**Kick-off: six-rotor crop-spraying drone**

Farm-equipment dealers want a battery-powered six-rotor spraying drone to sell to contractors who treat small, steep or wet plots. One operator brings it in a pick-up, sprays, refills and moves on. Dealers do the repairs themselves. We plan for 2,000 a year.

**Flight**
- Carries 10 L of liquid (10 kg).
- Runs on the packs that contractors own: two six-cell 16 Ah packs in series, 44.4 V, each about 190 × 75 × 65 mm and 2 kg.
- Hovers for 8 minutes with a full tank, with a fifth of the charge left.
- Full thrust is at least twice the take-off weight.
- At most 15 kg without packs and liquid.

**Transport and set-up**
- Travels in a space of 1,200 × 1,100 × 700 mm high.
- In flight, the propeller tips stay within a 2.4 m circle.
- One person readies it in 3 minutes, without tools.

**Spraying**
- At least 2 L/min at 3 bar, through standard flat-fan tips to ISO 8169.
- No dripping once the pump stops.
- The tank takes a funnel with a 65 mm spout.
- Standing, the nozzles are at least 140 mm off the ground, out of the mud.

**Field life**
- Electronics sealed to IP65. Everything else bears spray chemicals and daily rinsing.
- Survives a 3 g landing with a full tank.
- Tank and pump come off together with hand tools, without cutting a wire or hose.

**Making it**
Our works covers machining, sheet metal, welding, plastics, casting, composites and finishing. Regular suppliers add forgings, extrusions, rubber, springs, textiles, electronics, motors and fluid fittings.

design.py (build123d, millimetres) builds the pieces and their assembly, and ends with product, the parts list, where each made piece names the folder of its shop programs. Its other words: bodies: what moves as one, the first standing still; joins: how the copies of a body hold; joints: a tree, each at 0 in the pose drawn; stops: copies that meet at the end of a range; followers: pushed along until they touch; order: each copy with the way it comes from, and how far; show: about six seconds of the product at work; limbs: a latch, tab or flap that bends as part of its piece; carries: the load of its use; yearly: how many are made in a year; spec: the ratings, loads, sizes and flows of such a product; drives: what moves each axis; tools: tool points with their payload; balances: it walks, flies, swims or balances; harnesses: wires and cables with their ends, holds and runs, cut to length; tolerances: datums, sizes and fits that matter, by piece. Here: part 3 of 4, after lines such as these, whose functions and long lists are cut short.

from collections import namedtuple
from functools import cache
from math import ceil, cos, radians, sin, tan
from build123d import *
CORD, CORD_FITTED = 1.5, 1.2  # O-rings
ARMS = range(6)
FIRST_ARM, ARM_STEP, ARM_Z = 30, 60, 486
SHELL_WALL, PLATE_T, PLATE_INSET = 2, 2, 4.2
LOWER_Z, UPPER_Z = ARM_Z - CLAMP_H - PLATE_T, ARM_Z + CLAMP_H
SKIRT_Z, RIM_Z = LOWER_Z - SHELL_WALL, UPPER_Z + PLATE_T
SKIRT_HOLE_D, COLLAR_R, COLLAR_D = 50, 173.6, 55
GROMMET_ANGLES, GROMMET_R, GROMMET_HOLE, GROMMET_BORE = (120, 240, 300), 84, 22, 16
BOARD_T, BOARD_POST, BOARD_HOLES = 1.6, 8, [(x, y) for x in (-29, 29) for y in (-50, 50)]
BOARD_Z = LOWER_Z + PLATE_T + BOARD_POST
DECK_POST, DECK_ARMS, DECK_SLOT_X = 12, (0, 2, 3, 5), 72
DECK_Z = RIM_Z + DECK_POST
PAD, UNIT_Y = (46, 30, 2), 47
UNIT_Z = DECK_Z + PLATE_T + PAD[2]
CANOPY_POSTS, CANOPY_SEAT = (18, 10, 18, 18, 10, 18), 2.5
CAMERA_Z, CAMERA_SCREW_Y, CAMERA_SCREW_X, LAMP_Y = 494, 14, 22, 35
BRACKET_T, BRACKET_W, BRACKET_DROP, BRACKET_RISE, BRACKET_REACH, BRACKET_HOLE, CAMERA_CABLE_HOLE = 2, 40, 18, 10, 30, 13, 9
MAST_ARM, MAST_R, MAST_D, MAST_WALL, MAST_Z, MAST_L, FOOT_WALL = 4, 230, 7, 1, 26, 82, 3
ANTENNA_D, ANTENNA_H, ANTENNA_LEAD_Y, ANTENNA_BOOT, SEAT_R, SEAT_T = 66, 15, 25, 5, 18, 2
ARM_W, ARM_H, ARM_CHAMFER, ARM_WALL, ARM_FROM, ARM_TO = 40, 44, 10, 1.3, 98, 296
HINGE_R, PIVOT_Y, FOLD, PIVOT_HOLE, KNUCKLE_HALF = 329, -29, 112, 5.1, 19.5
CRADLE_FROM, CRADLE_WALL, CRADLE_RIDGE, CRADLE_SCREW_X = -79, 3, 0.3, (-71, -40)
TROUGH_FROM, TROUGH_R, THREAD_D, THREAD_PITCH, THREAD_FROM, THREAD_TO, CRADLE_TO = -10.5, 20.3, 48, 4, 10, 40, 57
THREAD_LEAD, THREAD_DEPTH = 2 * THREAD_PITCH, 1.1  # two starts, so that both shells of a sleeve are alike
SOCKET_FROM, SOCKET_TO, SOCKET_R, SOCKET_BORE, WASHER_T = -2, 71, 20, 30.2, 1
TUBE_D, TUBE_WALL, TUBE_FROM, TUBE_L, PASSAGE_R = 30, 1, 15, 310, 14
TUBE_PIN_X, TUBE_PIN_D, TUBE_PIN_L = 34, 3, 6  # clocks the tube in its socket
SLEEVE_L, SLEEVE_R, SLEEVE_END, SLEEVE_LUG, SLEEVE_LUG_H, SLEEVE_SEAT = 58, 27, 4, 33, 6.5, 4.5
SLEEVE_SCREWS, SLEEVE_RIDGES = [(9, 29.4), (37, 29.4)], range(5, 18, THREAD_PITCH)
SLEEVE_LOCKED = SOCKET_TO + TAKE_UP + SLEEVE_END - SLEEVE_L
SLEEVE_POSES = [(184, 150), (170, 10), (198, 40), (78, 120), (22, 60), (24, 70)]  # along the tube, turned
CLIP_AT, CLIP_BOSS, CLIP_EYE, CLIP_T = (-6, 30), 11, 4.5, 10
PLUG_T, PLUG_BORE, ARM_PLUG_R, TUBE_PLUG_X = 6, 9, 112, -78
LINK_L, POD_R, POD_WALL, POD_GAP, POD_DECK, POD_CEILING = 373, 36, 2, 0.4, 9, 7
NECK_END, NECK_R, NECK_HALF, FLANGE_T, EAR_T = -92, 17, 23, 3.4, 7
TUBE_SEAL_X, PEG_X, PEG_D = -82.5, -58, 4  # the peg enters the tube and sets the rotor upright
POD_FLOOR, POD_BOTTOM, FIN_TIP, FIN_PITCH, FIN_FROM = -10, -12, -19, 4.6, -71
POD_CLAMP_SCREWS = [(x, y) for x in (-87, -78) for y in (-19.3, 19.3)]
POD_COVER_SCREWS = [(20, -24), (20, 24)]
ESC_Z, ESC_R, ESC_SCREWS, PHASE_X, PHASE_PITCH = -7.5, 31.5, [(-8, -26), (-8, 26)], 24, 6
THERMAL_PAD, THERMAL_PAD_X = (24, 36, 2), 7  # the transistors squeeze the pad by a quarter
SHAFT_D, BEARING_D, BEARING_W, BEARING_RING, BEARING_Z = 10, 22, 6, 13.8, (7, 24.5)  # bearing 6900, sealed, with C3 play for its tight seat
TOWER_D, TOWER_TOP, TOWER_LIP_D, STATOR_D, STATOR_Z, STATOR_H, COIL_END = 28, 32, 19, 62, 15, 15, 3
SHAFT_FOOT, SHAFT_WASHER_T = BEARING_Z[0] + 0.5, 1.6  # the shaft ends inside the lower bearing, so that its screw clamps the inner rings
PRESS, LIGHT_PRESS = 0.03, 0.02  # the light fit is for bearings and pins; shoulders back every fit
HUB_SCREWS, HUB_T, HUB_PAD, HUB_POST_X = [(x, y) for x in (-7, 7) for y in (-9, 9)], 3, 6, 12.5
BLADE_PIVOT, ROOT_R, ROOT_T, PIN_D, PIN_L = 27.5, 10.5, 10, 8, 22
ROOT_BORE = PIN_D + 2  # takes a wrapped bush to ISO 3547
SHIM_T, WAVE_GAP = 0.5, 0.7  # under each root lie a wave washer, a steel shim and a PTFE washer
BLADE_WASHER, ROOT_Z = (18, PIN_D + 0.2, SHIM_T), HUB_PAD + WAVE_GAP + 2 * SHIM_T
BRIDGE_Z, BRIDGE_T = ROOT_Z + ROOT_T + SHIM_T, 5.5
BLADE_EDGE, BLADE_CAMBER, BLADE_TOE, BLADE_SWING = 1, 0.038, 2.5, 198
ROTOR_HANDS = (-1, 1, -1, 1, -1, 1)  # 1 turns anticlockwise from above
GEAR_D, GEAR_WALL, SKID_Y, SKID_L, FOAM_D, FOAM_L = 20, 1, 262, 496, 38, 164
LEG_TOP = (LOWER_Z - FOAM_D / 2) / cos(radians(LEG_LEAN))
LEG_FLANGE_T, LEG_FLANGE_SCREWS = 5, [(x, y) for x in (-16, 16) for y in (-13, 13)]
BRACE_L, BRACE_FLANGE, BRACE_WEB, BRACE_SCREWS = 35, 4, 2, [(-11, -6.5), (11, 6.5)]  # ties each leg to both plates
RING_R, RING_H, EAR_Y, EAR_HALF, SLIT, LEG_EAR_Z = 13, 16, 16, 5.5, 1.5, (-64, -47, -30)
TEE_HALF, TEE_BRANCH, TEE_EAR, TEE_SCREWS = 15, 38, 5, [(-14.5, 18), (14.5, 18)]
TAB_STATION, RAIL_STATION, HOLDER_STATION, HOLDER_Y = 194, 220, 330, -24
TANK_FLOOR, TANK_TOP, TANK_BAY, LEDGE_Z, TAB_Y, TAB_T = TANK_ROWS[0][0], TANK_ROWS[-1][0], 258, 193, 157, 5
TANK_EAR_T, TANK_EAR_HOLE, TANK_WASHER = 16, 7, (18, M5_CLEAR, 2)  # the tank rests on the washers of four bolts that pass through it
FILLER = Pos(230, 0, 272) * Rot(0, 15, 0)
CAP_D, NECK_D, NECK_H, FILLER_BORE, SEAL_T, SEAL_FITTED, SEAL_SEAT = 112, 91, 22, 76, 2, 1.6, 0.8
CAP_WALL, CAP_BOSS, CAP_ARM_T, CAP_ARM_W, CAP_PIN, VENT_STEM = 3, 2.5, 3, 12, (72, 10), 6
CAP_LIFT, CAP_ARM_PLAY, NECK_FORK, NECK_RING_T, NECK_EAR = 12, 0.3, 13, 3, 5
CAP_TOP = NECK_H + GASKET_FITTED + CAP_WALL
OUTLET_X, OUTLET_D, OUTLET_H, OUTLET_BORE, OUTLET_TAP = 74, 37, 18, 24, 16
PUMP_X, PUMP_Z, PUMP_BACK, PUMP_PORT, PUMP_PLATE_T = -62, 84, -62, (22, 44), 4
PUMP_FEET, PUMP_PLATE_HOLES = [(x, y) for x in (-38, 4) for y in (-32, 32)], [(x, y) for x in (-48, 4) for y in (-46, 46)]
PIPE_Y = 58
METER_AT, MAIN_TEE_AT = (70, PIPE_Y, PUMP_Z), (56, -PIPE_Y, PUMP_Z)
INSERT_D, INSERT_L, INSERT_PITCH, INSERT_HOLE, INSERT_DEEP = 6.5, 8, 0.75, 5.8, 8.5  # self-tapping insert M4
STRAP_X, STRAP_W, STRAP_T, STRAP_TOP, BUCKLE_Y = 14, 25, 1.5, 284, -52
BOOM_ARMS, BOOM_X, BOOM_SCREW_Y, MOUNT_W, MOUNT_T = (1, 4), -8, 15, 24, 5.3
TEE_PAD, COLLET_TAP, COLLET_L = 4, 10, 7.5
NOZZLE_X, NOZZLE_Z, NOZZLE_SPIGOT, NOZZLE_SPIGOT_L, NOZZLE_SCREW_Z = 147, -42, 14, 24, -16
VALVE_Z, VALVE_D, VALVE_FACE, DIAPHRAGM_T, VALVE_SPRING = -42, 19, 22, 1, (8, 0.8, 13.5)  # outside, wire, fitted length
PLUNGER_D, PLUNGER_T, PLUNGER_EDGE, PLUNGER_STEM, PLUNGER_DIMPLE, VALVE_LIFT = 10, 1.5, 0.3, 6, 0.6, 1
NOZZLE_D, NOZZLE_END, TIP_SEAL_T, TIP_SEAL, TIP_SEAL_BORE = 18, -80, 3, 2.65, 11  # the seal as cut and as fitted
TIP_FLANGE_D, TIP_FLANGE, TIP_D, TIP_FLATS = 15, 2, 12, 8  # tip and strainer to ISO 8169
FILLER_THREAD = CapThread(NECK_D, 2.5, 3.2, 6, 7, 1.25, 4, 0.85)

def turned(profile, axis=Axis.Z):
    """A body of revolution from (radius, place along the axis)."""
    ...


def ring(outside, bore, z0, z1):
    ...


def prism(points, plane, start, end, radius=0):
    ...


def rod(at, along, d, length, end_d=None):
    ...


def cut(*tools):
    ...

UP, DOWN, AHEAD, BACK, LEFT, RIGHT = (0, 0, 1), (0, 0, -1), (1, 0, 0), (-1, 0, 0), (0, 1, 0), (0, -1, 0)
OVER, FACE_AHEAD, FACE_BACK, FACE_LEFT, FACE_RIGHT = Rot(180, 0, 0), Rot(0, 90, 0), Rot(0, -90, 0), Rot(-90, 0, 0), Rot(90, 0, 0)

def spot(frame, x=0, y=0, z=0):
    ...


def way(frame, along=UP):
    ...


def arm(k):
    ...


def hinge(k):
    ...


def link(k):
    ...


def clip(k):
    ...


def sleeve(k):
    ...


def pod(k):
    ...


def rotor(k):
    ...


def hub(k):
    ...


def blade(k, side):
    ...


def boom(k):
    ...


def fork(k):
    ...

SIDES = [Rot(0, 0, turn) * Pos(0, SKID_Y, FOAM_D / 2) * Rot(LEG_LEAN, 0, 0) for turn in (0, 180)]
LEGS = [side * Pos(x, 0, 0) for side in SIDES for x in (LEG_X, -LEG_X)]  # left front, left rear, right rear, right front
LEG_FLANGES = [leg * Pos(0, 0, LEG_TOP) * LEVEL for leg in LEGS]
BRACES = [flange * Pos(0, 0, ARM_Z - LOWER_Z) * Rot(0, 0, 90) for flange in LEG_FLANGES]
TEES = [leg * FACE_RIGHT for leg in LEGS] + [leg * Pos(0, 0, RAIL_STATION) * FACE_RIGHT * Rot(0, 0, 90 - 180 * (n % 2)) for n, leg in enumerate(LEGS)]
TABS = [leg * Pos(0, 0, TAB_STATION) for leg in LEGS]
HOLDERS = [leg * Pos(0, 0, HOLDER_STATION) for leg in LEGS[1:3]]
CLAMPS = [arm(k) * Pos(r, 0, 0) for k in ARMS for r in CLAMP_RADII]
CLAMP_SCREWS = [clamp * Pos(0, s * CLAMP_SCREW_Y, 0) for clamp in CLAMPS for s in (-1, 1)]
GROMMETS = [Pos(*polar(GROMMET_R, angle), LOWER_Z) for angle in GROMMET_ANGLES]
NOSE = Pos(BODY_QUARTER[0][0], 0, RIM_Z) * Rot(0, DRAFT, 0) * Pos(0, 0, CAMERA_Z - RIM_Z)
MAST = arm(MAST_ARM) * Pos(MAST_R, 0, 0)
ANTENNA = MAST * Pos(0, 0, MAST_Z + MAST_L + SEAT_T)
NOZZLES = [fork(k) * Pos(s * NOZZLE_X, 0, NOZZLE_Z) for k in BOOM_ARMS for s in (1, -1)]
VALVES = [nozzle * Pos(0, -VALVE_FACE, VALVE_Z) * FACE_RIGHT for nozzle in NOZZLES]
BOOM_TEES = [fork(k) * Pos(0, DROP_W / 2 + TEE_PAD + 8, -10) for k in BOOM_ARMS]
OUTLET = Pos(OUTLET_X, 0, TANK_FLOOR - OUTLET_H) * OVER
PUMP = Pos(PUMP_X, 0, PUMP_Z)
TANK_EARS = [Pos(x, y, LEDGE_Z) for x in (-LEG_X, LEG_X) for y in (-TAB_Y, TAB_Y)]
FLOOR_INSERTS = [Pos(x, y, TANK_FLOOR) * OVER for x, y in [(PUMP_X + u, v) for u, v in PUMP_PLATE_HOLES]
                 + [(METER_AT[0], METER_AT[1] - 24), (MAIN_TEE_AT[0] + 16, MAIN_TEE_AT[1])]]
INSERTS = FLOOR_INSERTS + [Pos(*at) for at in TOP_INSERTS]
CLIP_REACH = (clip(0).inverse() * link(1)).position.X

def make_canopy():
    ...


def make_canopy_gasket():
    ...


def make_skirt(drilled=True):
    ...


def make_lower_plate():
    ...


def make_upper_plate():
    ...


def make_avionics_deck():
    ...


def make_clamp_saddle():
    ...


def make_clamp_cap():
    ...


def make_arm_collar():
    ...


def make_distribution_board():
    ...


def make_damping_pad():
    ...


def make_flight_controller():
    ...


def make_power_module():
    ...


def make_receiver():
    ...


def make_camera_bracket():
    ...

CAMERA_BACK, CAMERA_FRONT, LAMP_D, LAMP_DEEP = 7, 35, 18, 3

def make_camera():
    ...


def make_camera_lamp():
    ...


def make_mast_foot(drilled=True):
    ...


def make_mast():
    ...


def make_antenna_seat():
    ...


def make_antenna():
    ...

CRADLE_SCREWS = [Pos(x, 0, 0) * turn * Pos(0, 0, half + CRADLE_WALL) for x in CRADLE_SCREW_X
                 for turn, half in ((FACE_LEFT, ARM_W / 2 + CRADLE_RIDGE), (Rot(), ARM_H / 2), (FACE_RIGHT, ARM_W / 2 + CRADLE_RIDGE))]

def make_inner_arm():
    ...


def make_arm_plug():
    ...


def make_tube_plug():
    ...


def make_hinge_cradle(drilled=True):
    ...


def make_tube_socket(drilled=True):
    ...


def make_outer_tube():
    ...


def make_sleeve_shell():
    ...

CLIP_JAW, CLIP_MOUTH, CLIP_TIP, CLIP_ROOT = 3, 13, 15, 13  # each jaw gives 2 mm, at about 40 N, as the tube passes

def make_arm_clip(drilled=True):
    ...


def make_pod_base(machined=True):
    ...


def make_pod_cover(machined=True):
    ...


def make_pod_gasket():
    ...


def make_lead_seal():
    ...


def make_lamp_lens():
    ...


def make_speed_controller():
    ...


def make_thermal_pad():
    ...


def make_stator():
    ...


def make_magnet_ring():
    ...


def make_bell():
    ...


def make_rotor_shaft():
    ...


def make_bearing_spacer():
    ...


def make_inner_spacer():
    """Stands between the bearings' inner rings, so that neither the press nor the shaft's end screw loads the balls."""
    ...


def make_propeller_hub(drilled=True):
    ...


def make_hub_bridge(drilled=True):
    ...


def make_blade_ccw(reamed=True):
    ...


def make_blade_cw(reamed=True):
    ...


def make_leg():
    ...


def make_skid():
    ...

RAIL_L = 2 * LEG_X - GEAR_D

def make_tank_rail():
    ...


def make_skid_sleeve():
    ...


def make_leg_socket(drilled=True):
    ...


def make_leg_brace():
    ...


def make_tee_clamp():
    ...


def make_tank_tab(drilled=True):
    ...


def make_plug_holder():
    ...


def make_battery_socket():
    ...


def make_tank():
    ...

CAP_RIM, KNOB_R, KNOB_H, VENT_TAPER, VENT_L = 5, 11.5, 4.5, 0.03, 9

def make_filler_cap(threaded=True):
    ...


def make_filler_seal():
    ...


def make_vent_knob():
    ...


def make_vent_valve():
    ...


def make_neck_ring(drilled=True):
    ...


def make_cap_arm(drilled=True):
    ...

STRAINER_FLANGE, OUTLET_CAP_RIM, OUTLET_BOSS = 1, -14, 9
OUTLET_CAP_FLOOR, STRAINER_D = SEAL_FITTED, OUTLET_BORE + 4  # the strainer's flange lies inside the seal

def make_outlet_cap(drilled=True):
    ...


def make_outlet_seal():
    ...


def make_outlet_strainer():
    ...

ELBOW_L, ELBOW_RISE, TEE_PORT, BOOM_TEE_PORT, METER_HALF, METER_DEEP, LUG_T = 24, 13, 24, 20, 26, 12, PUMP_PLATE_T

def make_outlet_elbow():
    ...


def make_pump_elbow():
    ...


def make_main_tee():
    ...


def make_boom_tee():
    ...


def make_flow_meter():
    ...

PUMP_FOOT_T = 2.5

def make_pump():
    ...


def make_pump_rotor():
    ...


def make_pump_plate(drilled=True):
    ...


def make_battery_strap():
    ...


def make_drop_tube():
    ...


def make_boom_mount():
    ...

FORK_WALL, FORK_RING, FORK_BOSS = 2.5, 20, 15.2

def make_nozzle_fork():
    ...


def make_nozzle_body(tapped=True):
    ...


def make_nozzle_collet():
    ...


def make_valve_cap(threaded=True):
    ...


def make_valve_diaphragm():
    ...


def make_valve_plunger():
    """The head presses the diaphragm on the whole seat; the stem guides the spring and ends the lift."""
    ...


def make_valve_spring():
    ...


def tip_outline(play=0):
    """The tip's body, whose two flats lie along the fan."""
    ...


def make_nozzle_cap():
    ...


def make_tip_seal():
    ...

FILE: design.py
def make_tip_strainer():
    with BuildPart() as strainer:
        add(turned([(0, -20), (4.2, -20), (4.6, 0), (TIP_FLANGE_D / 2, 0), (TIP_FLANGE_D / 2, STRAINER_FLANGE), (3.8, STRAINER_FLANGE),
                    (3.4, -19), (0, -19)]))
        with Locations((0, 0, -10)):
            with PolarLocations(4, 6):
                Box(3, 0.6, 15, mode=Mode.SUBTRACT)
    return strainer.part


def make_fan_tip():
    with BuildPart() as tip:
        extrude(tip_outline(), 9)
        add([rod((0, 0, 0), UP, TIP_FLANGE_D, TIP_FLANGE), rod((0, 0, 9), UP, TIP_FLATS - 0.4, 2, 6)])
        cut(turned([(0, 0), (2.5, 0), (2.5, 7), (0.5, 8.5), (0.5, 11), (0, 11)]))
        cut(prism([(0, 9), (1, 11), (-1, 11)], Plane.YZ, -6, 6))
    return tip.part


# ---------------------------------------------------------------- standard parts

HEADS = {2.5: (4.5, 2), 3: (5.5, 2.5), 4: (7, 3), 5: (8.5, 4)}  # ISO 4762: head, key
NUTS = {3: (5.5, 2.4, 4), 4: (7, 3.2, 5), 5: (8, 4.7, 6.2)}  # ISO 10511: flats, hexagon's height, height


def washer(outside, bore, thickness):
    with BuildPart() as disc:
        with BuildSketch():
            Circle(outside / 2)
            Circle(bore / 2, mode=Mode.SUBTRACT)
        extrude(amount=thickness)
    return disc.part


def o_ring(bore, cord):
    with BuildPart() as seal:
        Torus((bore + cord) / 2, cord / 2)
    return seal.part


def headed(d, length, head, key, point=0.12):
    height = head[-1][1]
    with BuildPart() as screw:
        add(turned([(0, -length), (max(d / 2 - point * d, 0.1 * d), -length), (d / 2, point * d - length), (d / 2, 0), *head, (0, height)]))
        with BuildSketch(Plane.XY.offset(height)):
            RegularPolygon(key / 2, 6, major_radius=False)
        extrude(amount=-0.55 * height, mode=Mode.SUBTRACT)
    return screw.part


def cap_screw(d, length):
    r = HEADS[d][0] / 2
    return headed(d, length, [(r, 0), (r, 0.9 * d), (0.9 * r, d)], HEADS[d][1])


def button_screw(d, length):
    return headed(d, length, [(0.95 * d, 0), (0.95 * d, 0.08 * d), (0.86 * d, 0.22 * d), (0.42 * d, 0.55 * d)], 0.62 * d)


def tapping_screw(d, length):
    return headed(d, length, [(0.95 * d, 0), (0.95 * d, 0.48 * d), (0.62 * d, 0.83 * d)], 0.7 * d, point=0.8)


def lock_nut(d):
    flats, hexagon, height = NUTS[d]
    with BuildPart() as nut:
        add(plain_nut(d))
        add(rod((0, 0, hexagon), UP, 0.94 * flats, height - hexagon, 0.8 * flats))
        Hole(d / 2)
    return nut.part


def plain_nut(d):
    flats, height, _ = NUTS[d]
    with BuildPart() as nut:
        with BuildSketch():
            RegularPolygon(flats / 2, 6, major_radius=False)
            Circle(d / 2, mode=Mode.SUBTRACT)
        extrude(amount=height)
    return nut.part


POST_STUD, POST_TAP = 5.5, 6.5


def hex_post(length):
    with BuildPart() as post:
        with BuildSketch():
            RegularPolygon(5.5 / 2, 6, major_radius=False)
        extrude(amount=length)
        add(rod((0, 0, 0), DOWN, 3, POST_STUD))
        cut(rod((0, 0, length), DOWN, 3, POST_TAP))
    return post.part


def make_camera_grommet():
    return make_grommet(CAMERA_CABLE_HOLE / 2, 1.7, 1.5)


def make_grommet(r=GROMMET_HOLE / 2, bore=GROMMET_BORE / 2, lip=2):
    with BuildPart() as grommet:
        add(turned([(bore, -1), (bore + 1, -2), (r + lip, -2), (r + lip, 0), (r, 0), (r, PLATE_T), (r + lip, PLATE_T), (r + lip, PLATE_T + 2),
                    (bore + 1, PLATE_T + 2), (bore, PLATE_T + 1)]))
    return grommet.part


def standard(name):
    """The solid of a fastener, from its designation."""
    kind, size = STANDARD[name].split()
    sizes = [float(v) for v in size.lstrip("M").split("x")]
    if kind in ("NYLON", "DIN137"):
        return washer(*{5: (10, 5.3, WASHER_T), 8: (16, 8.4, SHIM_T)}[sizes[0]])
    if kind == "ORING":
        return o_ring(*sizes)
    if kind == "ISO2338":
        r, length = sizes[0] / 2, sizes[1]
        return turned([(0, 0), (r - 0.3, 0), (r, 1), (r, length - 1), (r - 0.3, length), (0, length)])
    return {"ISO4762": cap_screw, "ISO7380": button_screw, "TAPPING": tapping_screw, "ISO10511": lock_nut, "ISO4032": plain_nut}[kind](*sizes)


# Machine screws and posts that have no lock nut go in with thread lock.
STANDARD = {
    "Saddle screw": "ISO7380 M3x10", "Root clamp screw": "ISO7380 M3x35", "Leg flange screw": "ISO4762 M3x12", "Leg clamp screw": "ISO4762 M3x10",
    "Arm root screw": "ISO7380 M3x12", "Clamp cap screw": "ISO7380 M3x5", "Brace screw": "ISO7380 M3x8",
    "Tube pin": f"ISO2338 {TUBE_PIN_D}x{TUBE_PIN_L}", "Tube seal": f"ORING {TUBE_D}x{CORD}", "Elbow seal": f"ORING {OUTLET_TAP}x{CORD}",
    "Board nut": "ISO4032 M3", "Board screw": "ISO7380 M3x6", "Deck screw": "ISO7380 M3x6", "Canopy screw": "ISO7380 M3x8",
    "Bracket screw": "ISO7380 M3x10", "Bracket nut": "ISO10511 M3", "Camera screw": "ISO7380 M3x6", "Mast foot screw": "ISO4762 M3x8",
    "Cradle screw": "ISO4762 M3x8", "Hinge bolt": "ISO4762 M5x60", "Hinge washer": "NYLON M5", "Hinge nut": "ISO10511 M5",
    "Clip bolt": "ISO4762 M4x40", "Clip nut": "ISO10511 M4", "Sleeve screw": "TAPPING 2.2x9.5",
    "Pod clamp screw": "ISO4762 M3x10", "Pod cover screw": "ISO4762 M3x20", "Controller screw": "ISO7380 M3x6", "Shaft screw": "ISO7380 M4x8",
    "Hub screw": "ISO4762 M3x8", "Bridge screw": "ISO4762 M3x12", "Blade pin": f"ISO2338 {PIN_D}x{PIN_L}", "Blade wave washer": f"DIN137 M{PIN_D}",
    "Tee screw": "ISO4762 M3x16", "Tee nut": "ISO10511 M3", "Ring screw": "ISO4762 M3x16", "Ring nut": "ISO10511 M3",
    "Tank screw": "ISO4762 M5x30", "Tank nut": "ISO10511 M5", "Floor screw": "ISO7380 M4x10", "Pump screw": "ISO4762 M3x6",
    "Cap arm screw": "ISO4762 M3x30", "Cap arm nut": "ISO10511 M3", "Boom screw": "ISO4762 M3x10", "Boom tee screw": "TAPPING 2.9x13",
    "Nozzle screw": "TAPPING 2.9x9.5",
}

# ---------------------------------------------------------------- where each copy stands

RINGS = TABS + HOLDERS
PIVOTS = [hinge(k) * Pos(0, PIVOT_Y, 0) for k in ARMS]
SHELLS = [sleeve(k) * turn for k in ARMS for turn in (Rot(), OVER)]
DECK_POSTS = [CLAMPS[2 * k] * Pos(0, 0, RIM_Z - ARM_Z) for k in DECK_ARMS]
RIM_POSTS = [CLAMPS[2 * k + 1] * Pos(0, 0, RIM_Z - ARM_Z) for k in ARMS]
KNOB = FILLER * Pos(0, 0, CAP_TOP + CAP_BOSS + CAP_ARM_T + CAP_ARM_PLAY)
TIPS = [nozzle * Pos(0, 0, NOZZLE_END) * OVER for nozzle in NOZZLES]
OUTLET_ELBOW = OUTLET * Pos(0, 0, OUTLET_CAP_FLOOR + OUTLET_BOSS + ELBOW_RISE) * Rot(0, 0, 38)
PUMP_ELBOWS = [PUMP * Pos(PUMP_PORT[0], PIPE_Y, 0) * FACE_LEFT, PUMP * Pos(PUMP_PORT[0], -PIPE_Y, 0) * FACE_RIGHT]


def each(frame, *local):
    return [frame(k) * at for k in ARMS for at in local or [Pos()]]


places = {
    "Lower plate": [Pos(0, 0, LOWER_Z)],
    "Upper plate": [Pos(0, 0, UPPER_Z)],
    "Skirt": [Pos()],
    "Canopy": [Pos()],
    "Canopy gasket": [Pos(0, 0, RIM_Z)],
    "Grommet": GROMMETS,
    "Clamp saddle": [at * OVER for at in CLAMPS],
    "Clamp cap": CLAMPS,
    "Saddle screw": [at * Pos(0, 0, (SKIRT_Z if n % 4 > 1 else LOWER_Z) - ARM_Z) * OVER for n, at in enumerate(CLAMP_SCREWS)],
    "Root clamp screw": [at * Pos(0, 0, RIM_Z - ARM_Z) for at in CLAMP_SCREWS],
    "Arm root screw": [at * Pos(0, 0, (SKIRT_Z if n % 2 else LOWER_Z) - ARM_Z) * OVER for n, at in enumerate(CLAMPS)],
    "Clamp cap screw": [CLAMPS[2 * k] * Pos(0, 0, RIM_Z - ARM_Z) for k in ARMS if k not in DECK_ARMS],

    "Board post": [Pos(x, y, LOWER_Z + PLATE_T) for x, y in BOARD_HOLES],
    "Board nut": [Pos(x, y, LOWER_Z) * OVER for x, y in BOARD_HOLES],
    "Distribution board": [Pos(0, 0, BOARD_Z)],
    "Board screw": [Pos(x, y, BOARD_Z + BOARD_T) for x, y in BOARD_HOLES],
    "Deck post": DECK_POSTS,
    "Avionics deck": [Pos(0, 0, DECK_Z)],
    "Deck screw": [at * Pos(0, 0, DECK_POST + PLATE_T) for at in DECK_POSTS],
    "Damping pad": [Pos(0, y, DECK_Z + PLATE_T) for y in (0, UNIT_Y, -UNIT_Y)],
    "Flight controller": [Pos(0, 0, UNIT_Z)],
    "Power module": [Pos(0, UNIT_Y, UNIT_Z)],
    "Receiver": [Pos(0, -UNIT_Y, UNIT_Z)],
    "Long canopy post": [at for at, length in zip(RIM_POSTS, CANOPY_POSTS) if length == max(CANOPY_POSTS)],
    "Short canopy post": [at for at, length in zip(RIM_POSTS, CANOPY_POSTS) if length == min(CANOPY_POSTS)],
    "Canopy screw": [at * Pos(0, 0, length + CANOPY_SEAT) for at, length in zip(RIM_POSTS, CANOPY_POSTS)],
    "Camera grommet": [NOSE * FACE_BACK],
    "Camera bracket": [NOSE],
    "Bracket screw": [NOSE * Pos(BRACKET_T, s * CAMERA_SCREW_Y, 0) * FACE_AHEAD for s in (-1, 1)],
    "Bracket nut": [NOSE * Pos(-SHELL_WALL, s * CAMERA_SCREW_Y, 0) * FACE_BACK for s in (-1, 1)],
    "Camera": [NOSE],
    "Camera lamp": [NOSE * Pos(CAMERA_FRONT - LAMP_DEEP, s * LAMP_Y, 0) * FACE_AHEAD for s in (-1, 1)],
    "Camera screw": [NOSE * Pos(CAMERA_SCREW_X, s * CAMERA_SCREW_Y, -BRACKET_DROP) * OVER for s in (-1, 1)],
    "Mast foot": [MAST],
    "Mast foot screw": [MAST * turn * Pos(0, 0, ARM_W / 2 + FOOT_WALL) for turn in (FACE_LEFT, FACE_RIGHT)],
    "Mast": [MAST * Pos(0, 0, MAST_Z)],
    "Antenna seat": [ANTENNA * Pos(0, 0, -SEAT_T)],
    "Antenna": [ANTENNA],

    "Inner arm": each(arm),
    "Arm collar": each(arm, Pos(COLLAR_R, 0, 0)),
    "Arm plug": each(arm, Plane.YZ.offset(ARM_PLUG_R).location),
    "Hinge cradle": each(hinge),
    "Cradle screw": each(hinge, *CRADLE_SCREWS),
    "Hinge bolt": [at * Pos(0, 0, ARM_H / 2 + CRADLE_WALL) for at in PIVOTS],
    "Hinge washer": [at * turn * Pos(0, 0, KNUCKLE_HALF) for at in PIVOTS for turn in (Rot(), OVER)],
    "Hinge nut": [at * OVER * Pos(0, 0, ARM_H / 2 + CRADLE_WALL) for at in PIVOTS],
    "Arm clip": each(clip),
    "Clip bolt": each(clip, Pos(0, 0, CLIP_BOSS + CLIP_EYE)),
    "Clip nut": each(clip, OVER * Pos(0, 0, CLIP_BOSS + CLIP_EYE)),
    "Tube socket": each(link),
    "Outer tube": each(link, Pos(TUBE_FROM, 0, 0) * FACE_AHEAD),
    "Tube pin": each(link, Pos(TUBE_PIN_X, 0, 0.5 - SOCKET_R)),
    "Tube seal": each(pod, Pos(TUBE_SEAL_X, 0, 0) * FACE_AHEAD),
    "Tube plug": each(pod, Pos(TUBE_PLUG_X, 0, 0) * FACE_AHEAD),
    "Sleeve shell": SHELLS,
    "Sleeve screw": [at * Pos(x, y, SLEEVE_SEAT) for at in SHELLS for x, y in SLEEVE_SCREWS],

    "Pod base": each(pod),
    "Pod cover": each(pod),
    "Pod gasket": each(pod, Pos(0, 0, -0.5)),
    "Lead seal": each(pod, Pos(PHASE_X, 0, POD_CEILING)),
    "Lamp lens": each(pod),
    "Thermal pad": each(pod, Pos(THERMAL_PAD_X, 0, POD_FLOOR)),
    "Speed controller": each(pod, Pos(0, 0, ESC_Z)),
    "Controller screw": each(pod, *[Pos(x, y, ESC_Z) * OVER for x, y in ESC_SCREWS]),
    "Pod clamp screw": each(pod, *[Pos(x, y, FLANGE_T) for x, y in POD_CLAMP_SCREWS]),
    "Pod cover screw": each(pod, *[Pos(x, y, POD_BOTTOM) * OVER for x, y in POD_COVER_SCREWS]),
    "Stator": each(pod),
    "Bearing outer ring": each(pod, *[Pos(0, 0, z) for z in BEARING_Z]),
    "Bearing spacer": each(pod, Pos(0, 0, BEARING_Z[0] + BEARING_W)),
    "Bearing inner ring": each(rotor, *[Pos(0, 0, z) for z in BEARING_Z]),
    "Inner spacer": each(rotor, Pos(0, 0, BEARING_Z[0] + BEARING_W)),
    "Rotor shaft": each(rotor),
    "Shaft washer": each(rotor, Pos(0, 0, BEARING_Z[0]) * OVER),
    "Shaft screw": each(rotor, Pos(0, 0, BEARING_Z[0] - SHAFT_WASHER_T) * OVER),
    "Bell": each(rotor),
    "Magnet ring": each(rotor),
    "Propeller hub": each(hub),
    "Hub screw": each(hub, *[Pos(x, y, HUB_T) for x, y in HUB_SCREWS]),
    "Blade pin": each(hub, *[Pos(s * BLADE_PIVOT, 0, 0) for s in (1, -1)]),
    "Blade wave washer": each(hub, *[Pos(s * BLADE_PIVOT, 0, HUB_PAD) for s in (1, -1)]),
    "Blade shim": each(hub, *[Pos(s * BLADE_PIVOT, 0, HUB_PAD + WAVE_GAP) for s in (1, -1)]),
    "Blade washer": each(hub, *[Pos(s * BLADE_PIVOT, 0, z - SHIM_T) for z in (ROOT_Z, BRIDGE_Z) for s in (1, -1)]),
    "Blade ccw": [blade(k, s) for k in ARMS if ROTOR_HANDS[k] > 0 for s in (1, -1)],
    "Blade cw": [blade(k, s) for k in ARMS if ROTOR_HANDS[k] < 0 for s in (1, -1)],
    "Blade bush": [blade(k, s) for k in ARMS for s in (1, -1)],
    "Hub bridge": each(hub, Pos(0, 0, BRIDGE_Z)),
    "Bridge screw": each(hub, *[Pos(s * HUB_POST_X, 0, BRIDGE_Z + BRIDGE_T) for s in (1, -1)]),

    "Leg socket": [leg * Pos(0, 0, LEG_TOP) for leg in LEGS],
    "Leg brace": BRACES,
    "Brace screw": [at * Pos(x, y, RIM_Z - ARM_Z) for at in BRACES for x, y in BRACE_SCREWS],
    "Leg flange screw": [at * Pos(x, y, PLATE_T + BRACE_FLANGE) for at in LEG_FLANGES for x, y in LEG_FLANGE_SCREWS],
    "Leg clamp screw": [leg * Pos(EAR_HALF, EAR_Y, LEG_TOP + z) * FACE_AHEAD for leg in LEGS for z in LEG_EAR_Z],
    "Leg": [leg * Pos(0, 0, GEAR_D / 2) for leg in LEGS],
    "Skid": [side * Pos(-SKID_L / 2, 0, 0) * FACE_AHEAD for side in SIDES],
    "Skid sleeve": [side * turn * Pos(0, 0, SKID_L / 2 - FOAM_L) for side in SIDES for turn in (FACE_AHEAD, FACE_BACK)],
    "Tank rail": [side * Pos(-RAIL_L / 2, 0, RAIL_STATION) * FACE_AHEAD for side in SIDES],
    "Tee clamp": TEES,
    "Tee screw": [at * Pos(x, y, -TEE_EAR) * OVER for at in TEES for x, y in TEE_SCREWS],
    "Tee nut": [at * Pos(x, y, TEE_EAR) for at in TEES for x, y in TEE_SCREWS],
    "Tank tab": TABS,
    "Plug holder": HOLDERS,
    "Ring screw": [at * Pos(EAR_HALF, EAR_Y, 0) * FACE_AHEAD for at in RINGS],
    "Ring nut": [at * Pos(-EAR_HALF, EAR_Y, 0) * FACE_BACK for at in RINGS],
    "Battery socket": [HOLDERS[1] * Pos(0, HOLDER_Y, 0)],

    "Tank": [Pos()],
    "Tank insert": INSERTS,
    "Tank washer": [at * OVER * Pos(0, 0, TANK_EAR_T) for at in TANK_EARS],
    "Tank screw": [at * OVER * Pos(0, 0, TANK_EAR_T + TANK_WASHER[2]) for at in TANK_EARS],
    "Tank nut": [at * Pos(0, 0, TAB_T) for at in TANK_EARS],
    "Battery strap": [Pos(STRAP_X, 0, 0)],
    "Neck ring": [FILLER],
    "Filler seal": [FILLER * Pos(0, 0, NECK_H)],
    "Filler cap": [FILLER],
    "Cap arm": [FILLER],
    "Cap arm screw": [FILLER * Pos(CAP_PIN[0], 0, CAP_PIN[1]) * FACE_RIGHT * Pos(0, 0, NECK_FORK / 2 + NECK_EAR)],
    "Cap arm nut": [FILLER * Pos(CAP_PIN[0], 0, CAP_PIN[1]) * FACE_LEFT * Pos(0, 0, NECK_FORK / 2 + NECK_EAR)],
    "Vent knob": [KNOB],
    "Vent valve": [KNOB * Pos(0, 0, -VENT_L)],
    "Outlet strainer": [OUTLET],
    "Outlet seal": [OUTLET],
    "Outlet cap": [OUTLET],
    "Outlet elbow": [OUTLET_ELBOW],
    "Elbow seal": [OUTLET_ELBOW * Pos(0, 0, CORD_FITTED / 2 - ELBOW_RISE)],
    "Flow meter": [Pos(*METER_AT)],
    "Pump plate": [Pos(PUMP_X, 0, TANK_FLOOR - PUMP_PLATE_T)],
    "Pump": [PUMP],
    "Pump rotor": [PUMP],
    "Pump screw": [Pos(PUMP_X + x, y, TANK_FLOOR - PUMP_PLATE_T - PUMP_FOOT_T) * OVER for x, y in PUMP_FEET],
    "Pump elbow": PUMP_ELBOWS,
    "Main tee": [Pos(*MAIN_TEE_AT)],
    "Floor screw": [at * Pos(0, 0, LUG_T) for at in FLOOR_INSERTS],

    "Boom mount": [boom(k) * Pos(0, 0, -MOUNT_T) * OVER for k in BOOM_ARMS],
    "Boom screw": [boom(k) * Pos(0, s * BOOM_SCREW_Y, -MOUNT_T) * OVER for k in BOOM_ARMS for s in (-1, 1)],
    "Drop tube": [fork(k) for k in BOOM_ARMS],
    "Nozzle fork": [fork(k) for k in BOOM_ARMS],
    "Boom tee": BOOM_TEES,
    "Boom tee screw": [at * Pos(0, -3, -11) * FACE_LEFT for at in BOOM_TEES],
    "Nozzle body": NOZZLES,
    "Nozzle screw": [at * Pos(0, FORK_BOSS, NOZZLE_SCREW_Z) * FACE_LEFT for at in NOZZLES],
    "Nozzle collet": NOZZLES,
    "Valve diaphragm": VALVES,
    "Valve plunger": [at * Pos(0, 0, DIAPHRAGM_T) for at in VALVES],
    "Valve spring": [at * Pos(0, 0, DIAPHRAGM_T + PLUNGER_T) for at in VALVES],
    "Valve cap": VALVES,
    "Tip strainer": [at * Pos(0, 0, -STRAINER_FLANGE) for at in TIPS],
    "Tip seal": TIPS,
    "Fan tip": [at * Pos(0, 0, TIP_SEAL) for at in TIPS],
    "Nozzle cap": TIPS,
}


def copies(name, piece=None):
    piece = piece or standard(name)
    return [at * piece for at in places[name]]


if __name__ == "__main__":
    assembly = Compound(children=[
        *copies("Lower plate", make_lower_plate()),  # Lower plate
        *copies("Upper plate", make_upper_plate()),  # Upper plate
        *copies("Skirt", make_skirt()),  # Skirt
        *copies("Canopy", make_canopy()),  # Canopy
        *copies("Canopy gasket", make_canopy_gasket()),  # Canopy gasket
        *copies("Grommet", make_grommet()),  # Grommet
        *copies("Clamp saddle", make_clamp_saddle()),  # Clamp saddle
        *copies("Clamp cap", make_clamp_cap()),  # Clamp cap
        *copies("Saddle screw"),  # Saddle screw
        *copies("Root clamp screw"),  # Root clamp screw
        *copies("Arm root screw"),  # Arm root screw
        *copies("Clamp cap screw"),  # Clamp cap screw
        *copies("Board post", hex_post(BOARD_POST)),  # Board post
        *copies("Board nut"),  # Board nut
        *copies("Distribution board", make_distribution_board()),  # Distribution board
        *copies("Board screw"),  # Board screw
        *copies("Deck post", hex_post(DECK_POST)),  # Deck post
        *copies("Avionics deck", make_avionics_deck()),  # Avionics deck
        *copies("Deck screw"),  # Deck screw
        *copies("Damping pad", make_damping_pad()),  # Damping pad
        *copies("Flight controller", make_flight_controller()),  # Flight controller
        *copies("Power module", make_power_module()),  # Power module
        *copies("Receiver", make_receiver()),  # Receiver
        *copies("Long canopy post", hex_post(max(CANOPY_POSTS))),  # Long canopy post
        *copies("Short canopy post", hex_post(min(CANOPY_POSTS))),  # Short canopy post
        *copies("Canopy screw"),  # Canopy screw
        *copies("Camera grommet", make_camera_grommet()),  # Camera grommet
        *copies("Camera bracket", make_camera_bracket()),  # Camera bracket
        *copies("Bracket screw"),  # Bracket screw
        *copies("Bracket nut"),  # Bracket nut
        *copies("Camera", make_camera()),  # Camera
        *copies("Camera lamp", make_camera_lamp()),  # Camera lamp
        *copies("Camera screw"),  # Camera screw
        *copies("Mast foot", make_mast_foot()),  # Mast foot
        *copies("Mast foot screw"),  # Mast foot screw
        *copies("Mast", make_mast()),  # Mast
        *copies("Antenna seat", make_antenna_seat()),  # Antenna seat
        *copies("Antenna", make_antenna()),  # Antenna
        *copies("Inner arm", make_inner_arm()),  # Inner arm
        *copies("Arm collar", make_arm_collar()),  # Arm collar
        *copies("Arm plug", make_arm_plug()),  # Arm plug
        *copies("Hinge cradle", make_hinge_cradle()),  # Hinge cradle
        *copies("Cradle screw"),  # Cradle screw
        *copies("Hinge bolt"),  # Hinge bolt
        *copies("Hinge washer"),  # Hinge washer
        *copies("Hinge nut"),  # Hinge nut
        *copies("Arm clip", make_arm_clip()),  # Arm clip
        *copies("Clip bolt"),  # Clip bolt
        *copies("Clip nut"),  # Clip nut
        *copies("Tube socket", make_tube_socket()),  # Tube socket
        *copies("Outer tube", make_outer_tube()),  # Outer tube
        *copies("Tube pin"),  # Tube pin
        *copies("Tube seal"),  # Tube seal
        *copies("Tube plug", make_tube_plug()),  # Tube plug
        *copies("Sleeve shell", make_sleeve_shell()),  # Sleeve shell
        *copies("Sleeve screw"),  # Sleeve screw
        *copies("Pod base", make_pod_base()),  # Pod base
        *copies("Pod cover", make_pod_cover()),  # Pod cover
        *copies("Pod gasket", make_pod_gasket()),  # Pod gasket
        *copies("Lead seal", make_lead_seal()),  # Lead seal
        *copies("Lamp lens", make_lamp_lens()),  # Lamp lens
        *copies("Thermal pad", make_thermal_pad()),  # Thermal pad
        *copies("Speed controller", make_speed_controller()),  # Speed controller
        *copies("Controller screw"),  # Controller screw
        *copies("Pod clamp screw"),  # Pod clamp screw
        *copies("Pod cover screw"),  # Pod cover screw
        *copies("Stator", make_stator()),  # Stator
        *copies("Bearing outer ring", washer(BEARING_D, BEARING_RING + 0.04, BEARING_W)),  # Bearing outer ring
        *copies("Bearing spacer", make_bearing_spacer()),  # Bearing spacer
        *copies("Bearing inner ring", washer(BEARING_RING, SHAFT_D, BEARING_W)),  # Bearing inner ring
        *copies("Inner spacer", make_inner_spacer()),  # Inner spacer
        *copies("Rotor shaft", make_rotor_shaft()),  # Rotor shaft
        *copies("Shaft washer", washer(12, 4.3, SHAFT_WASHER_T)),  # Shaft washer
        *copies("Shaft screw"),  # Shaft screw
        *copies("Bell", make_bell()),  # Bell
        *copies("Magnet ring", make_magnet_ring()),  # Magnet ring
        *copies("Propeller hub", make_propeller_hub()),  # Propeller hub
        *copies("Hub screw"),  # Hub screw
        *copies("Blade pin"),  # Blade pin
        *copies("Blade wave washer"),  # Blade wave washer
        *copies("Blade shim", washer(*BLADE_WASHER)),  # Blade shim
        *copies("Blade washer", washer(*BLADE_WASHER)),  # Blade washer
        *copies("Blade ccw", make_blade_ccw()),  # Blade ccw
        *copies("Blade cw", make_blade_cw()),  # Blade cw
        *copies("Blade bush", ring(ROOT_BORE + 2 * PRESS, PIN_D + 0.06, 0.1 - ROOT_T / 2, ROOT_T / 2 - 0.1)),  # Blade bush
        *copies("Hub bridge", make_hub_bridge()),  # Hub bridge
        *copies("Bridge screw"),  # Bridge screw
        *copies("Leg socket", make_leg_socket()),  # Leg socket
        *copies("Leg brace", make_leg_brace()),  # Leg brace
        *copies("Brace screw"),  # Brace screw
        *copies("Leg flange screw"),  # Leg flange screw
        *copies("Leg clamp screw"),  # Leg clamp screw
        *copies("Leg", make_leg()),  # Leg
        *copies("Skid", make_skid()),  # Skid
        *copies("Skid sleeve", make_skid_sleeve()),  # Skid sleeve
        *copies("Tank rail", make_tank_rail()),  # Tank rail
        *copies("Tee clamp", make_tee_clamp()),  # Tee clamp
        *copies("Tee screw"),  # Tee screw
        *copies("Tee nut"),  # Tee nut
        *copies("Tank tab", make_tank_tab()),  # Tank tab
        *copies("Plug holder", make_plug_holder()),  # Plug holder
        *copies("Ring screw"),  # Ring screw
        *copies("Ring nut"),  # Ring nut
        *copies("Battery socket", make_battery_socket()),  # Battery socket
        *copies("Tank", make_tank()),  # Tank
        *copies("Tank insert", ring(INSERT_D, 4, -INSERT_L, 0)),  # Tank insert
        *copies("Tank washer", washer(*TANK_WASHER)),  # Tank washer
        *copies("Tank nut"),  # Tank nut
        *copies("Tank screw"),  # Tank screw
        *copies("Battery strap", make_battery_strap()),  # Battery strap
        *copies("Neck ring", make_neck_ring()),  # Neck ring
        *copies("Filler seal", make_filler_seal()),  # Filler seal
        *copies("Filler cap", make_filler_cap()),  # Filler cap
        *copies("Cap arm", make_cap_arm()),  # Cap arm
        *copies("Cap arm screw"),  # Cap arm screw
        *copies("Cap arm nut"),  # Cap arm nut
        *copies("Vent knob", make_vent_knob()),  # Vent knob
        *copies("Vent valve", make_vent_valve()),  # Vent valve
        *copies("Outlet strainer", make_outlet_strainer()),  # Outlet strainer
        *copies("Outlet seal", make_outlet_seal()),  # Outlet seal
        *copies("Outlet cap", make_outlet_cap()),  # Outlet cap
        *copies("Outlet elbow", make_outlet_elbow()),  # Outlet elbow
        *copies("Elbow seal"),  # Elbow seal
        *copies("Flow meter", make_flow_meter()),  # Flow meter
        *copies("Pump plate", make_pump_plate()),  # Pump plate
        *copies("Pump", make_pump()),  # Pump
        *copies("Pump rotor", make_pump_rotor()),  # Pump rotor
        *copies("Pump screw"),  # Pump screw
        *copies("Pump elbow", make_pump_elbow()),  # Pump elbow
        *copies("Main tee", make_main_tee()),  # Main tee
        *copies("Floor screw"),  # Floor screw
        *copies("Boom mount", make_boom_mount()),  # Boom mount
        *copies("Boom screw"),  # Boom screw
        *copies("Drop tube", make_drop_tube()),  # Drop tube
        *copies("Nozzle fork", make_nozzle_fork()),  # Nozzle fork
        *copies("Boom tee", make_boom_tee()),  # Boom tee
        *copies("Boom tee screw"),  # Boom tee screw
        *copies("Nozzle body", make_nozzle_body()),  # Nozzle body
        *copies("Nozzle screw"),  # Nozzle screw
        *copies("Nozzle collet", make_nozzle_collet()),  # Nozzle collet
        *copies("Valve diaphragm", make_valve_diaphragm()),  # Valve diaphragm
        *copies("Valve plunger", make_valve_plunger()),  # Valve plunger
        *copies("Valve spring", make_valve_spring()),  # Valve spring
        *copies("Valve cap", make_valve_cap()),  # Valve cap
        *copies("Tip strainer", make_tip_strainer()),  # Tip strainer
        *copies("Tip seal", make_tip_seal()),  # Tip seal
        *copies("Fan tip", make_fan_tip()),  # Fan tip
        *copies("Nozzle cap", make_nozzle_cap()),  # Nozzle cap
    ])


# ---------------------------------------------------------------- the product

def every(*names):
    return [f"{name}-{n + 1}" for name in names for n in range(len(places[name]))]


def share(k, count, *names):
    """The copies that belong to the k-th of so many like assemblies."""
    return [copy for name in names for copy in every(name)[k * len(places[name]) // count:(k + 1) * len(places[name]) // count]]


def of(k, *names):
    return share(k % len(ARMS), len(ARMS), *names)


def place_of(copy):
    name, _, number = copy.rpartition("-")
    return places[name][int(number) - 1]


def blades(k):
    return share(k // 2, 3, "Blade ccw" if ROTOR_HANDS[k] > 0 else "Blade cw")


def all_six(joint, value):
    return {joint.format(k + 1): value(k) if callable(value) else value for k in ARMS}


def thread(male, d, pitch, start, end):
    return {"male": male, "d": d, "pitch": pitch, "from": list(start), "to": list(end)}


LAMINATE, CARBON = "phenolic laminate", "carbon fibre"
NYLON, ALLOY, DIE_CAST, SHEET = "PA6-GF30", "aluminium 6061-T6", "aluminium A380", "aluminium 5052-H32"
BLACK, ANODISED, PAINTED, WEAVE, RUBBER = "#1c1d20 plastic", "#1a1b1e anodised", "#17181b paint", "#262a33 plastic", "black rubber"
MADE = {
    "Lower plate": (LAMINATE, WEAVE), "Upper plate": (LAMINATE, WEAVE), "Avionics deck": (LAMINATE, WEAVE),
    "Outer tube": (CARBON, WEAVE),  # the outermost ply is glass cloth, which insulates it from the pod
    "Drop tube": (LAMINATE, BLACK), "Mast": (LAMINATE, WEAVE),
    "Skirt": ("ASA", BLACK), "Canopy": ("ASA", "#0a3cf0 plastic"), "Canopy gasket": ("foam", RUBBER), "Damping pad": ("foam", RUBBER),
    "Clamp saddle": (DIE_CAST, "aluminium"), "Clamp cap": (DIE_CAST, "aluminium"), "Inner arm": (ALLOY, ANODISED),
    "Camera bracket": (SHEET, ANODISED),
    "Distribution board": ("FR4", "black plastic"), "Speed controller": ("FR4", "green plastic"),
    "Mast foot": (NYLON, BLACK), "Antenna seat": (NYLON, BLACK), "Arm collar": ("rubber EPDM", RUBBER), "Arm plug": ("foam", RUBBER),
    "Tube plug": ("foam", RUBBER),
    "Hinge cradle": (NYLON, BLACK), "Tube socket": (NYLON, BLACK), "Sleeve shell": (NYLON, "#3a3a3e plastic"), "Arm clip": ("PA6", BLACK),
    "Pod base": (DIE_CAST, PAINTED), "Pod cover": (DIE_CAST, PAINTED), "Pod gasket": ("silicone", RUBBER), "Lead seal": ("silicone", RUBBER),
    "Lamp lens": ("PC", "#e8d267 plastic"),
    "Thermal pad": ("silicone", "grey rubber"),  # ceramic-filled gap pad of 6 W/(m K)
    "Bell": (ALLOY, ANODISED), "Rotor shaft": ("stainless steel 420", "steel"), "Bearing spacer": (ALLOY, "aluminium"),
    "Inner spacer": (ALLOY, "aluminium"),
    "Propeller hub": (DIE_CAST, PAINTED), "Hub bridge": (DIE_CAST, PAINTED),
    "Blade ccw": (NYLON, "#4b4c52 plastic"), "Blade cw": (NYLON, "#4b4c52 plastic"),
    "Leg brace": (ALLOY, "aluminium"), "Leg socket": (DIE_CAST, PAINTED), "Leg": (ALLOY, ANODISED), "Skid": (ALLOY, ANODISED), "Tank rail": (ALLOY, ANODISED),
    "Skid sleeve": ("foam", "#2f2e2e rubber"),
    "Tee clamp": (NYLON, BLACK), "Tank tab": (NYLON, BLACK), "Plug holder": (NYLON, BLACK),
    "Tank": ("HDPE", "#eef0e8 plastic"), "Filler cap": ("PP", "#2a2928 plastic"), "Neck ring": ("PP", BLACK), "Cap arm": ("PP", "#2a2928 plastic"),
    "Vent knob": ("PP", "#2a2928 plastic"),
    "Filler seal": ("foam", RUBBER), "Outlet seal": ("rubber FKM", RUBBER), "Outlet cap": ("PP", BLACK), "Pump plate": (SHEET, ANODISED),
    "Boom mount": (NYLON, BLACK), "Nozzle fork": (NYLON, BLACK), "Nozzle body": ("acetal (POM)", BLACK), "Valve cap": ("acetal (POM)", BLACK),
    "Valve plunger": ("acetal (POM)", BLACK), "Nozzle cap": ("acetal (POM)", "#0fa868 plastic"),
    "Valve diaphragm": ("rubber FKM", RUBBER), "Tip seal": ("rubber FKM", RUBBER), "Valve spring": ("stainless steel 304", "steel"),
}


def unit(name, grams, finish=BLACK, **more):
    return {"bought": name, "grams": grams, "finish": finish, **more}


def post(length):
    return unit(f"hexagon spacer M3 x {length}, male and female", round(0.4 + 0.07 * length, 1), "aluminium", material=ALLOY,
                threads=[thread(True, 3, 0.5, (0, 0, 0), (0, 0, -POST_STUD)), thread(False, 3, 0.5, (0, 0, length), (0, 0, length - POST_TAP))])


CAMERA_UNIT, PUMP_UNIT = "video camera with two LED lamps, 12 V 2.4 W, IP65", "diaphragm pump with brushless motor and driver, 44.4 V 60 W, 5 L/min, 3.5 bar"
MOTOR_KIT = "frameless brushless outrunner motor 62 x 15, 24 slots, 28 magnets, 180 rpm/V, 44.4 V, 27 A, 60 A peak"
BOUGHT = {
    "Grommet": unit(f"membrane grommet {GROMMET_BORE} x {GROMMET_HOLE}", 2, RUBBER, material="rubber EPDM"),  # drawn without the skin that the cables pierce
    "Camera grommet": unit(f"cable grommet 3.4 x {CAMERA_CABLE_HOLE}", 0.4, RUBBER, material="rubber EPDM"),
    "Vent valve": unit("duckbill valve 3 mm", 0.1, RUBBER, material="rubber FKM"),
    "Tank insert": unit(f"self-tapping insert M4, {INSERT_D} x {INSERT_L}", 1, "stainless steel", material="stainless steel 303",
                        threads=[thread(True, INSERT_D, -INSERT_PITCH, (0, 0, 0), (0, 0, -INSERT_L)),
                                 thread(False, 4, 0.7, (0, 0, 0), (0, 0, -INSERT_L))]),
    "Board post": post(BOARD_POST), "Deck post": post(DECK_POST), "Long canopy post": post(max(CANOPY_POSTS)),
    "Short canopy post": post(min(CANOPY_POSTS)),
    "Flight controller": unit("flight controller with gyros, accelerometers and barometer, 5 V 3 W", 87),
    "Power module": unit("power module, 22 to 60 V in, 5 V 3 A and 12 V 1 A out, with fuse", 41),
    "Receiver": unit("radio receiver and video link 2.4 GHz with aerials, 12 V 1.2 W", 30),
    "Camera": unit(CAMERA_UNIT, 60, threads=[thread(False, 3, 0.5, (CAMERA_SCREW_X, y, BRACKET_T - BRACKET_DROP),
                                                    (CAMERA_SCREW_X, y, BRACKET_T - BRACKET_DROP + 7))
                                             for y in (-CAMERA_SCREW_Y, CAMERA_SCREW_Y)]),
    "Camera lamp": unit(CAMERA_UNIT, 2, "#e6e2b0 plastic"),
    "Antenna": unit("satellite receiver with compass, 5 V 0.5 W", 45, "white plastic"),
    "Stator": unit(MOTOR_KIT, 215, "copper"), "Magnet ring": unit(MOTOR_KIT, 99, PAINTED, material="mild steel S235"),
    "Bearing outer ring": {"bought": "BEARING 6900"}, "Bearing inner ring": {"bought": "BEARING 6900"},
    "Shaft washer": unit("washer DIN 7349 M4", 1.2, "steel", material="stainless steel 304"),
    "Blade washer": unit(f"PTFE washer {PIN_D} x {BLADE_WASHER[0]} x {SHIM_T}", 0.2, "dark grey plastic", material="PTFE"),
    "Blade shim": unit(f"shim washer {PIN_D} x {BLADE_WASHER[0]} x {SHIM_T}", 0.8, "stainless steel", material="stainless steel 304"),
    "Blade bush": unit(f"wrapped bush ISO 3547, {PIN_D} x {ROOT_BORE} x {ROOT_T}", 2.3, "brass", material="phosphor bronze"),
    "Tank washer": unit("washer ISO 7094 M5", 3.6, "stainless steel", material="stainless steel 304"),
    "Battery socket": unit("anti-spark battery socket QS10, 180 A, 350 A peak", 38),
    "Battery strap": unit(f"hook and loop strap {STRAP_W} x 700", 15, "black fabric", material="fabric"),
    "Pump": unit(PUMP_UNIT, 310), "Pump rotor": unit(PUMP_UNIT, 78, "steel"),
    "Flow meter": unit("turbine flow meter, 0.2 to 6 L/min, 5 V, 12 mm ports", 40),
    "Outlet strainer": unit("suction strainer 50 mesh", 6, "steel", material="stainless steel 304"),
    "Outlet elbow": unit(f"push-in swivel elbow 12 mm, M{OUTLET_TAP} x 1.5", 18, material="acetal (POM)",
                         threads=[thread(True, OUTLET_TAP, 1.5, (0, 0, -ELBOW_RISE), (0, 0, -ELBOW_RISE - 9))]),
    "Pump elbow": unit("push-in stem elbow 12 mm", 10, material="acetal (POM)"),
    "Main tee": unit("push-in reducing tee 12-8-8", 16, material="acetal (POM)"),
    "Boom tee": unit("push-in reducing tee 8-6-6", 9, material="acetal (POM)"),
    "Nozzle collet": unit(f"push-in fitting 6 mm, M{COLLET_TAP} x 1, with O-ring", 2, "#1f4fd8 plastic", material="acetal (POM)",
                          threads=[thread(True, COLLET_TAP, 1, (0, 0, 0), (0, 0, -COLLET_L))]),
    "Tip strainer": unit("tip strainer 100 mesh", 1, "steel", material="stainless steel 304"),
    "Fan tip": unit("flat fan tip 110-015, ISO 8169 and ISO 10625", 1, "#0fa868 plastic", material="acetal (POM)"),
}

pieces = {name: {"folder": name.lower().replace(" ", "_"), "material": material, "finish": finish} for name, (material, finish) in MADE.items()}
pieces |= {name: {"bought": designation} for name, designation in STANDARD.items()} | BOUGHT
for name, designation in STANDARD.items():
    if designation.startswith("ORING"):
        pieces[name] |= {"material": "rubber FKM", "finish": RUBBER}
    elif designation.startswith("DIN137"):
        pieces[name] |= {"material": "stainless spring steel 301", "finish": "stainless steel"}
    elif not designation.startswith("NYLON"):
        pieces[name] |= {"material": "stainless steel 304", "finish": "stainless steel"}

ON_LINK = ("Tube socket", "Outer tube", "Tube plug", "Pod base", "Pod cover", "Pod gasket", "Lead seal", "Lamp lens", "Thermal pad",
           "Tube pin", "Tube seal", "Speed controller", "Controller screw",
           "Pod clamp screw", "Pod cover screw", "Stator", "Bearing outer ring", "Bearing spacer")

ON_BOOM = ("Boom mount", "Boom screw", "Drop tube", "Nozzle fork", "Boom tee", "Boom tee screw", "Nozzle body", "Nozzle screw", "Nozzle collet",
           "Valve diaphragm", "Valve plunger",
           "Valve spring", "Valve cap", "Tip strainer", "Tip seal", "Fan tip", "Nozzle cap")
ON_ROTOR = ("Bell", "Magnet ring", "Rotor shaft", "Bearing inner ring", "Inner spacer", "Shaft washer", "Shaft screw", "Propeller hub", "Hub screw",
            "Blade pin", "Blade wave washer", "Blade shim", "Blade washer", "Hub bridge", "Bridge screw")
BLADE_OPEN = 90 + BLADE_TOE
# A sleeve slides freely from the pod to the mouth of the cradle's thread, and is screwed home from there.
SLEEVE_MEETS, SLEEVE_CLEAR, SLEEVE_PARKED = THREAD_TO - 2, 80, LINK_L + NECK_END - SLEEVE_L


def sleeve_drawn_back(k):
    return max(0, SLEEVE_CLEAR - SLEEVE_POSES[k][0])


def sleeves_on_thread(x):
    return (all_six("lock {}.slide", lambda k: x - SLEEVE_POSES[k][0])
            | all_six("lock {}.turn", lambda k: 360 * ((x - SLEEVE_LOCKED) / THREAD_LEAD - 2) - SLEEVE_POSES[k][1]))


bodies, joints, stops, drives, limbs, followers = {"frame": ["Lower plate-1"]}, [], [], [], [], []
for k in ARMS:
    n = k + 1
    bodies[f"arm {n}"] = of(k, *ON_LINK) + (share(BOOM_ARMS.index(k), 2, *ON_BOOM) if k in BOOM_ARMS else [])
    bodies[f"sleeve {n}"] = of(k, "Sleeve shell", "Sleeve screw")
    bodies[f"rotor {n}"] = of(k, *ON_ROTOR)
    neighbour_clear = {f"fold {(k + 1) % 6 + 1}": 50}
    joints += [
        {"name": f"fold {n}", "type": "hinge", "on": "frame", "moves": f"arm {n}", "at": spot(PIVOTS[k]), "axis": UP, "range": [0, FOLD],
         "after": {f"lock {n}.slide": sleeve_drawn_back(k), **neighbour_clear}, "holds_by": of(k - 1, "Arm clip") + of(k, "Outer tube")},
        # The sleeve slides and turns freely, but on the open arm's thread it moves only as a screw
        {"name": f"lock {n}", "type": "turn-slide", "on": f"arm {n}", "moves": f"sleeve {n}", "at": spot(sleeve(k)), "axis": way(link(k), AHEAD),
         "range": [SLEEVE_LOCKED - SLEEVE_POSES[k][0], SLEEVE_PARKED - SLEEVE_POSES[k][0]], "after": {**neighbour_clear, f"fold {n}": 25}},
        {"name": f"rotor {n}", "type": "hinge", "on": f"arm {n}", "moves": f"rotor {n}", "at": spot(pod(k), z=STATOR_Z),
         "axis": (0, 0, ROTOR_HANDS[k]),
         "after": {**all_six("fold {}", FOLD), **sleeves_on_thread(SLEEVE_LOCKED), f"blade {n}a": BLADE_OPEN, f"blade {n}b": BLADE_OPEN}},
    ]
    stops.append({"joint": f"fold {n}", "at": FOLD, "between": of(k, "Tube socket", "Hinge cradle")})
    drives.append({"joint": f"rotor {n}", "by": of(k, "Stator", "Magnet ring"), "rated": 1.4, "peak": 3.1, "speed": 6300 * 6})  # 0.053 N m an ampere
    for jaw, s in ((f"upper jaw {n}", 1), (f"lower jaw {n}", -1)):  # the next arm's tube spreads them
        root = CLIP_REACH - CLIP_ROOT
        limbs.append({"name": jaw, "of": f"Arm clip-{n}", "box": [[root, -CLIP_T, 17 * s - 4.2], [CLIP_REACH + CLIP_TIP + 1, CLIP_T, 17 * s + 4.2]],
                      "at": spot(clip(k), root, 0, s * (TUBE_D + CLIP_JAW) / 2), "axis": way(clip(k), (0, -s, 0)), "range": [0, 6.5]})
        followers.append({"joint": jaw, "between": [jaw] + of(k + 1, "Outer tube"), "toward": -1})
    for letter, side, copy, bush in zip("ab", (1, -1), blades(k), of(k, "Blade bush")):
        bodies[f"blade {n}{letter}"] = [copy, bush]
        joints.append({"name": f"blade {n}{letter}", "type": "hinge", "on": f"rotor {n}", "moves": f"blade {n}{letter}", "at": spot(blade(k, side)),
                       "axis": (0, 0, -side),
                       "range": [0, BLADE_SWING], "after": {f"fold {n}": 50}, "holds_by": [of(k, "Blade washer")[2 + (side < 0)], copy]})
        stops.append({"joint": f"blade {n}{letter}", "at": BLADE_SWING, "between": [copy, f"Propeller hub-{n}"]})
bodies |= {"cap arm": ["Cap arm-1"], "filler cap": every("Filler cap", "Filler seal", "Vent knob", "Vent valve")}
joints += [
    {"name": "filler cap", "type": "screw", "pitch": FILLER_THREAD.pitch, "on": "frame", "moves": "filler cap", "at": spot(FILLER),
     "axis": way(FILLER),
     "range": [0, 360 * CAP_LIFT / FILLER_THREAD.pitch], "comes_out": True},
    # Once the cap is off its thread, the arm also swings it aside about its screw; only the rise is listed
    {"name": "cap arm", "type": "slide", "on": "frame", "moves": "cap arm", "at": spot(FILLER, CAP_PIN[0], 0, CAP_PIN[1]), "axis": way(FILLER),
     "range": [0, CAP_LIFT]},
]
followers.append({"joint": "cap arm", "between": ["Cap arm-1", "Filler cap-1"], "toward": -1})
bodies["pump rotor"] = ["Pump rotor-1"]
joints.append({"name": "pump", "type": "hinge", "on": "frame", "moves": "pump rotor", "at": spot(PUMP), "axis": AHEAD})
drives.append({"joint": "pump", "by": ["Pump-1", "Pump rotor-1"], "rated": 0.15, "peak": 0.3, "speed": 3000 * 6})


def joined(first, second, how):
    """Joins each copy of the first piece to its own copy of the second."""
    ones, others = every(first), every(second)
    return [[one, others[n * len(others) // len(ones)], how] for n, one in enumerate(ones)]


joins = [join for pair in (
    ("Damping pad", "Avionics deck", "glue"), ("Canopy gasket", "Upper plate", "glue"), ("Mast", "Mast foot", "glue"),
    ("Antenna seat", "Mast", "glue"), ("Antenna", "Antenna seat", "glue"),
    ("Arm collar", "Inner arm", "press"), ("Outer tube", "Tube socket", "glue"), ("Tube pin", "Tube socket", "press"),
    ("Arm plug", "Inner arm", "press"), ("Tube plug", "Outer tube", "press"),  # slit to go round the wires, drawn whole
    ("Pod base", "Outer tube", "clamp"), ("Lamp lens", "Pod cover", "glue"), ("Thermal pad", "Pod cover", "glue"), ("Stator", "Pod base", "glue"),
    ("Lead seal", "Pod base", "glue"),
    ("Bearing outer ring", "Pod base", "press"), ("Rotor shaft", "Bell", "press"), ("Magnet ring", "Bell", "glue"),
    ("Blade pin", "Propeller hub", "press"),
    ("Bearing inner ring", "Rotor shaft", "press"),  # a close fit between the bell's boss and the shaft's end screw
    ("Leg socket", "Leg", "clamp"), ("Tank tab", "Leg", "clamp"), ("Skid sleeve", "Skid", "press"),
    ("Tank rail", "Battery strap", "tie"),  # looped round the rails and closed by its hooks, drawn without its overlap
    ("Filler seal", "Filler cap", "press"), ("Outlet seal", "Outlet cap", "press"), ("Neck ring", "Tank", "snap"),
    ("Vent knob", "Filler cap", "weld"), ("Vent valve", "Vent knob", "press"),
    ("Pump elbow", "Pump", "press"),  # held by the port's push-in collet
    ("Drop tube", "Boom mount", "glue"), ("Nozzle fork", "Drop tube", "glue"), ("Tip seal", "Nozzle cap", "press"),
    ("Valve diaphragm", "Valve cap", "press"),
    ("Nozzle cap", "Nozzle body", "snap"),  # a bayonet, whose lugs the seal presses into a detent
) for join in joined(*pair)]
joins += [[f"Damping pad-{n + 1}", f"{name}-1", "glue"] for n, name in enumerate(("Flight controller", "Power module", "Receiver"))]
joins += [[bush, copy, "press"] for k in ARMS for bush, copy in zip(of(k, "Blade bush"), blades(k))]
joins += [["Plug holder-1", "Leg-2", "clamp"], ["Plug holder-2", "Leg-3", "clamp"], ["Battery socket-1", "Plug holder-2", "glue"]]
for n in range(len(LEGS)):
    for tee, tube in ((n + 1, f"Skid-{n // 2 + 1}"), (n + 1, f"Leg-{n + 1}"), (n + 5, f"Leg-{n + 1}"), (n + 5, f"Tank rail-{n // 2 + 1}")):
        joins.append([f"Tee clamp-{tee}", tube, "clamp"])


def put(some, along=UP, travel=40):
    """Steps for copies that each come along their own axis."""
    by_way = {}
    for copy in every(some) if isinstance(some, str) else some:
        by_way.setdefault(tuple(way(place_of(copy), along)), []).append(copy)
    return [{"put": group, "from": list(direction), "travel": travel} for direction, group in by_way.items()]


def screwed(cap, form, *contents):
    """A cap takes what it holds on the bench, and goes on by its thread."""
    steps = first(cap) + [step for copy in contents for step in put([copy], DOWN)]
    bench, fitting = aside(f"{cap} complete", steps, way(place_of(cap)), 25)
    return [bench, fitting | {"lead": form.pitch, "at": spot(place_of(cap))}]


def aside(name, steps, along, travel):
    """A group that is built on the bench and then fitted."""
    return [{"group": name, "steps": steps}, {"put": ["@" + name], "from": list(along), "travel": travel}]


def first(copy):
    return [{"put": [copy]}]


def wired(name, board, along, travel):
    """A board takes its soldered leads on the bench, and is fitted with them."""
    return aside(name, first(board), along, travel)
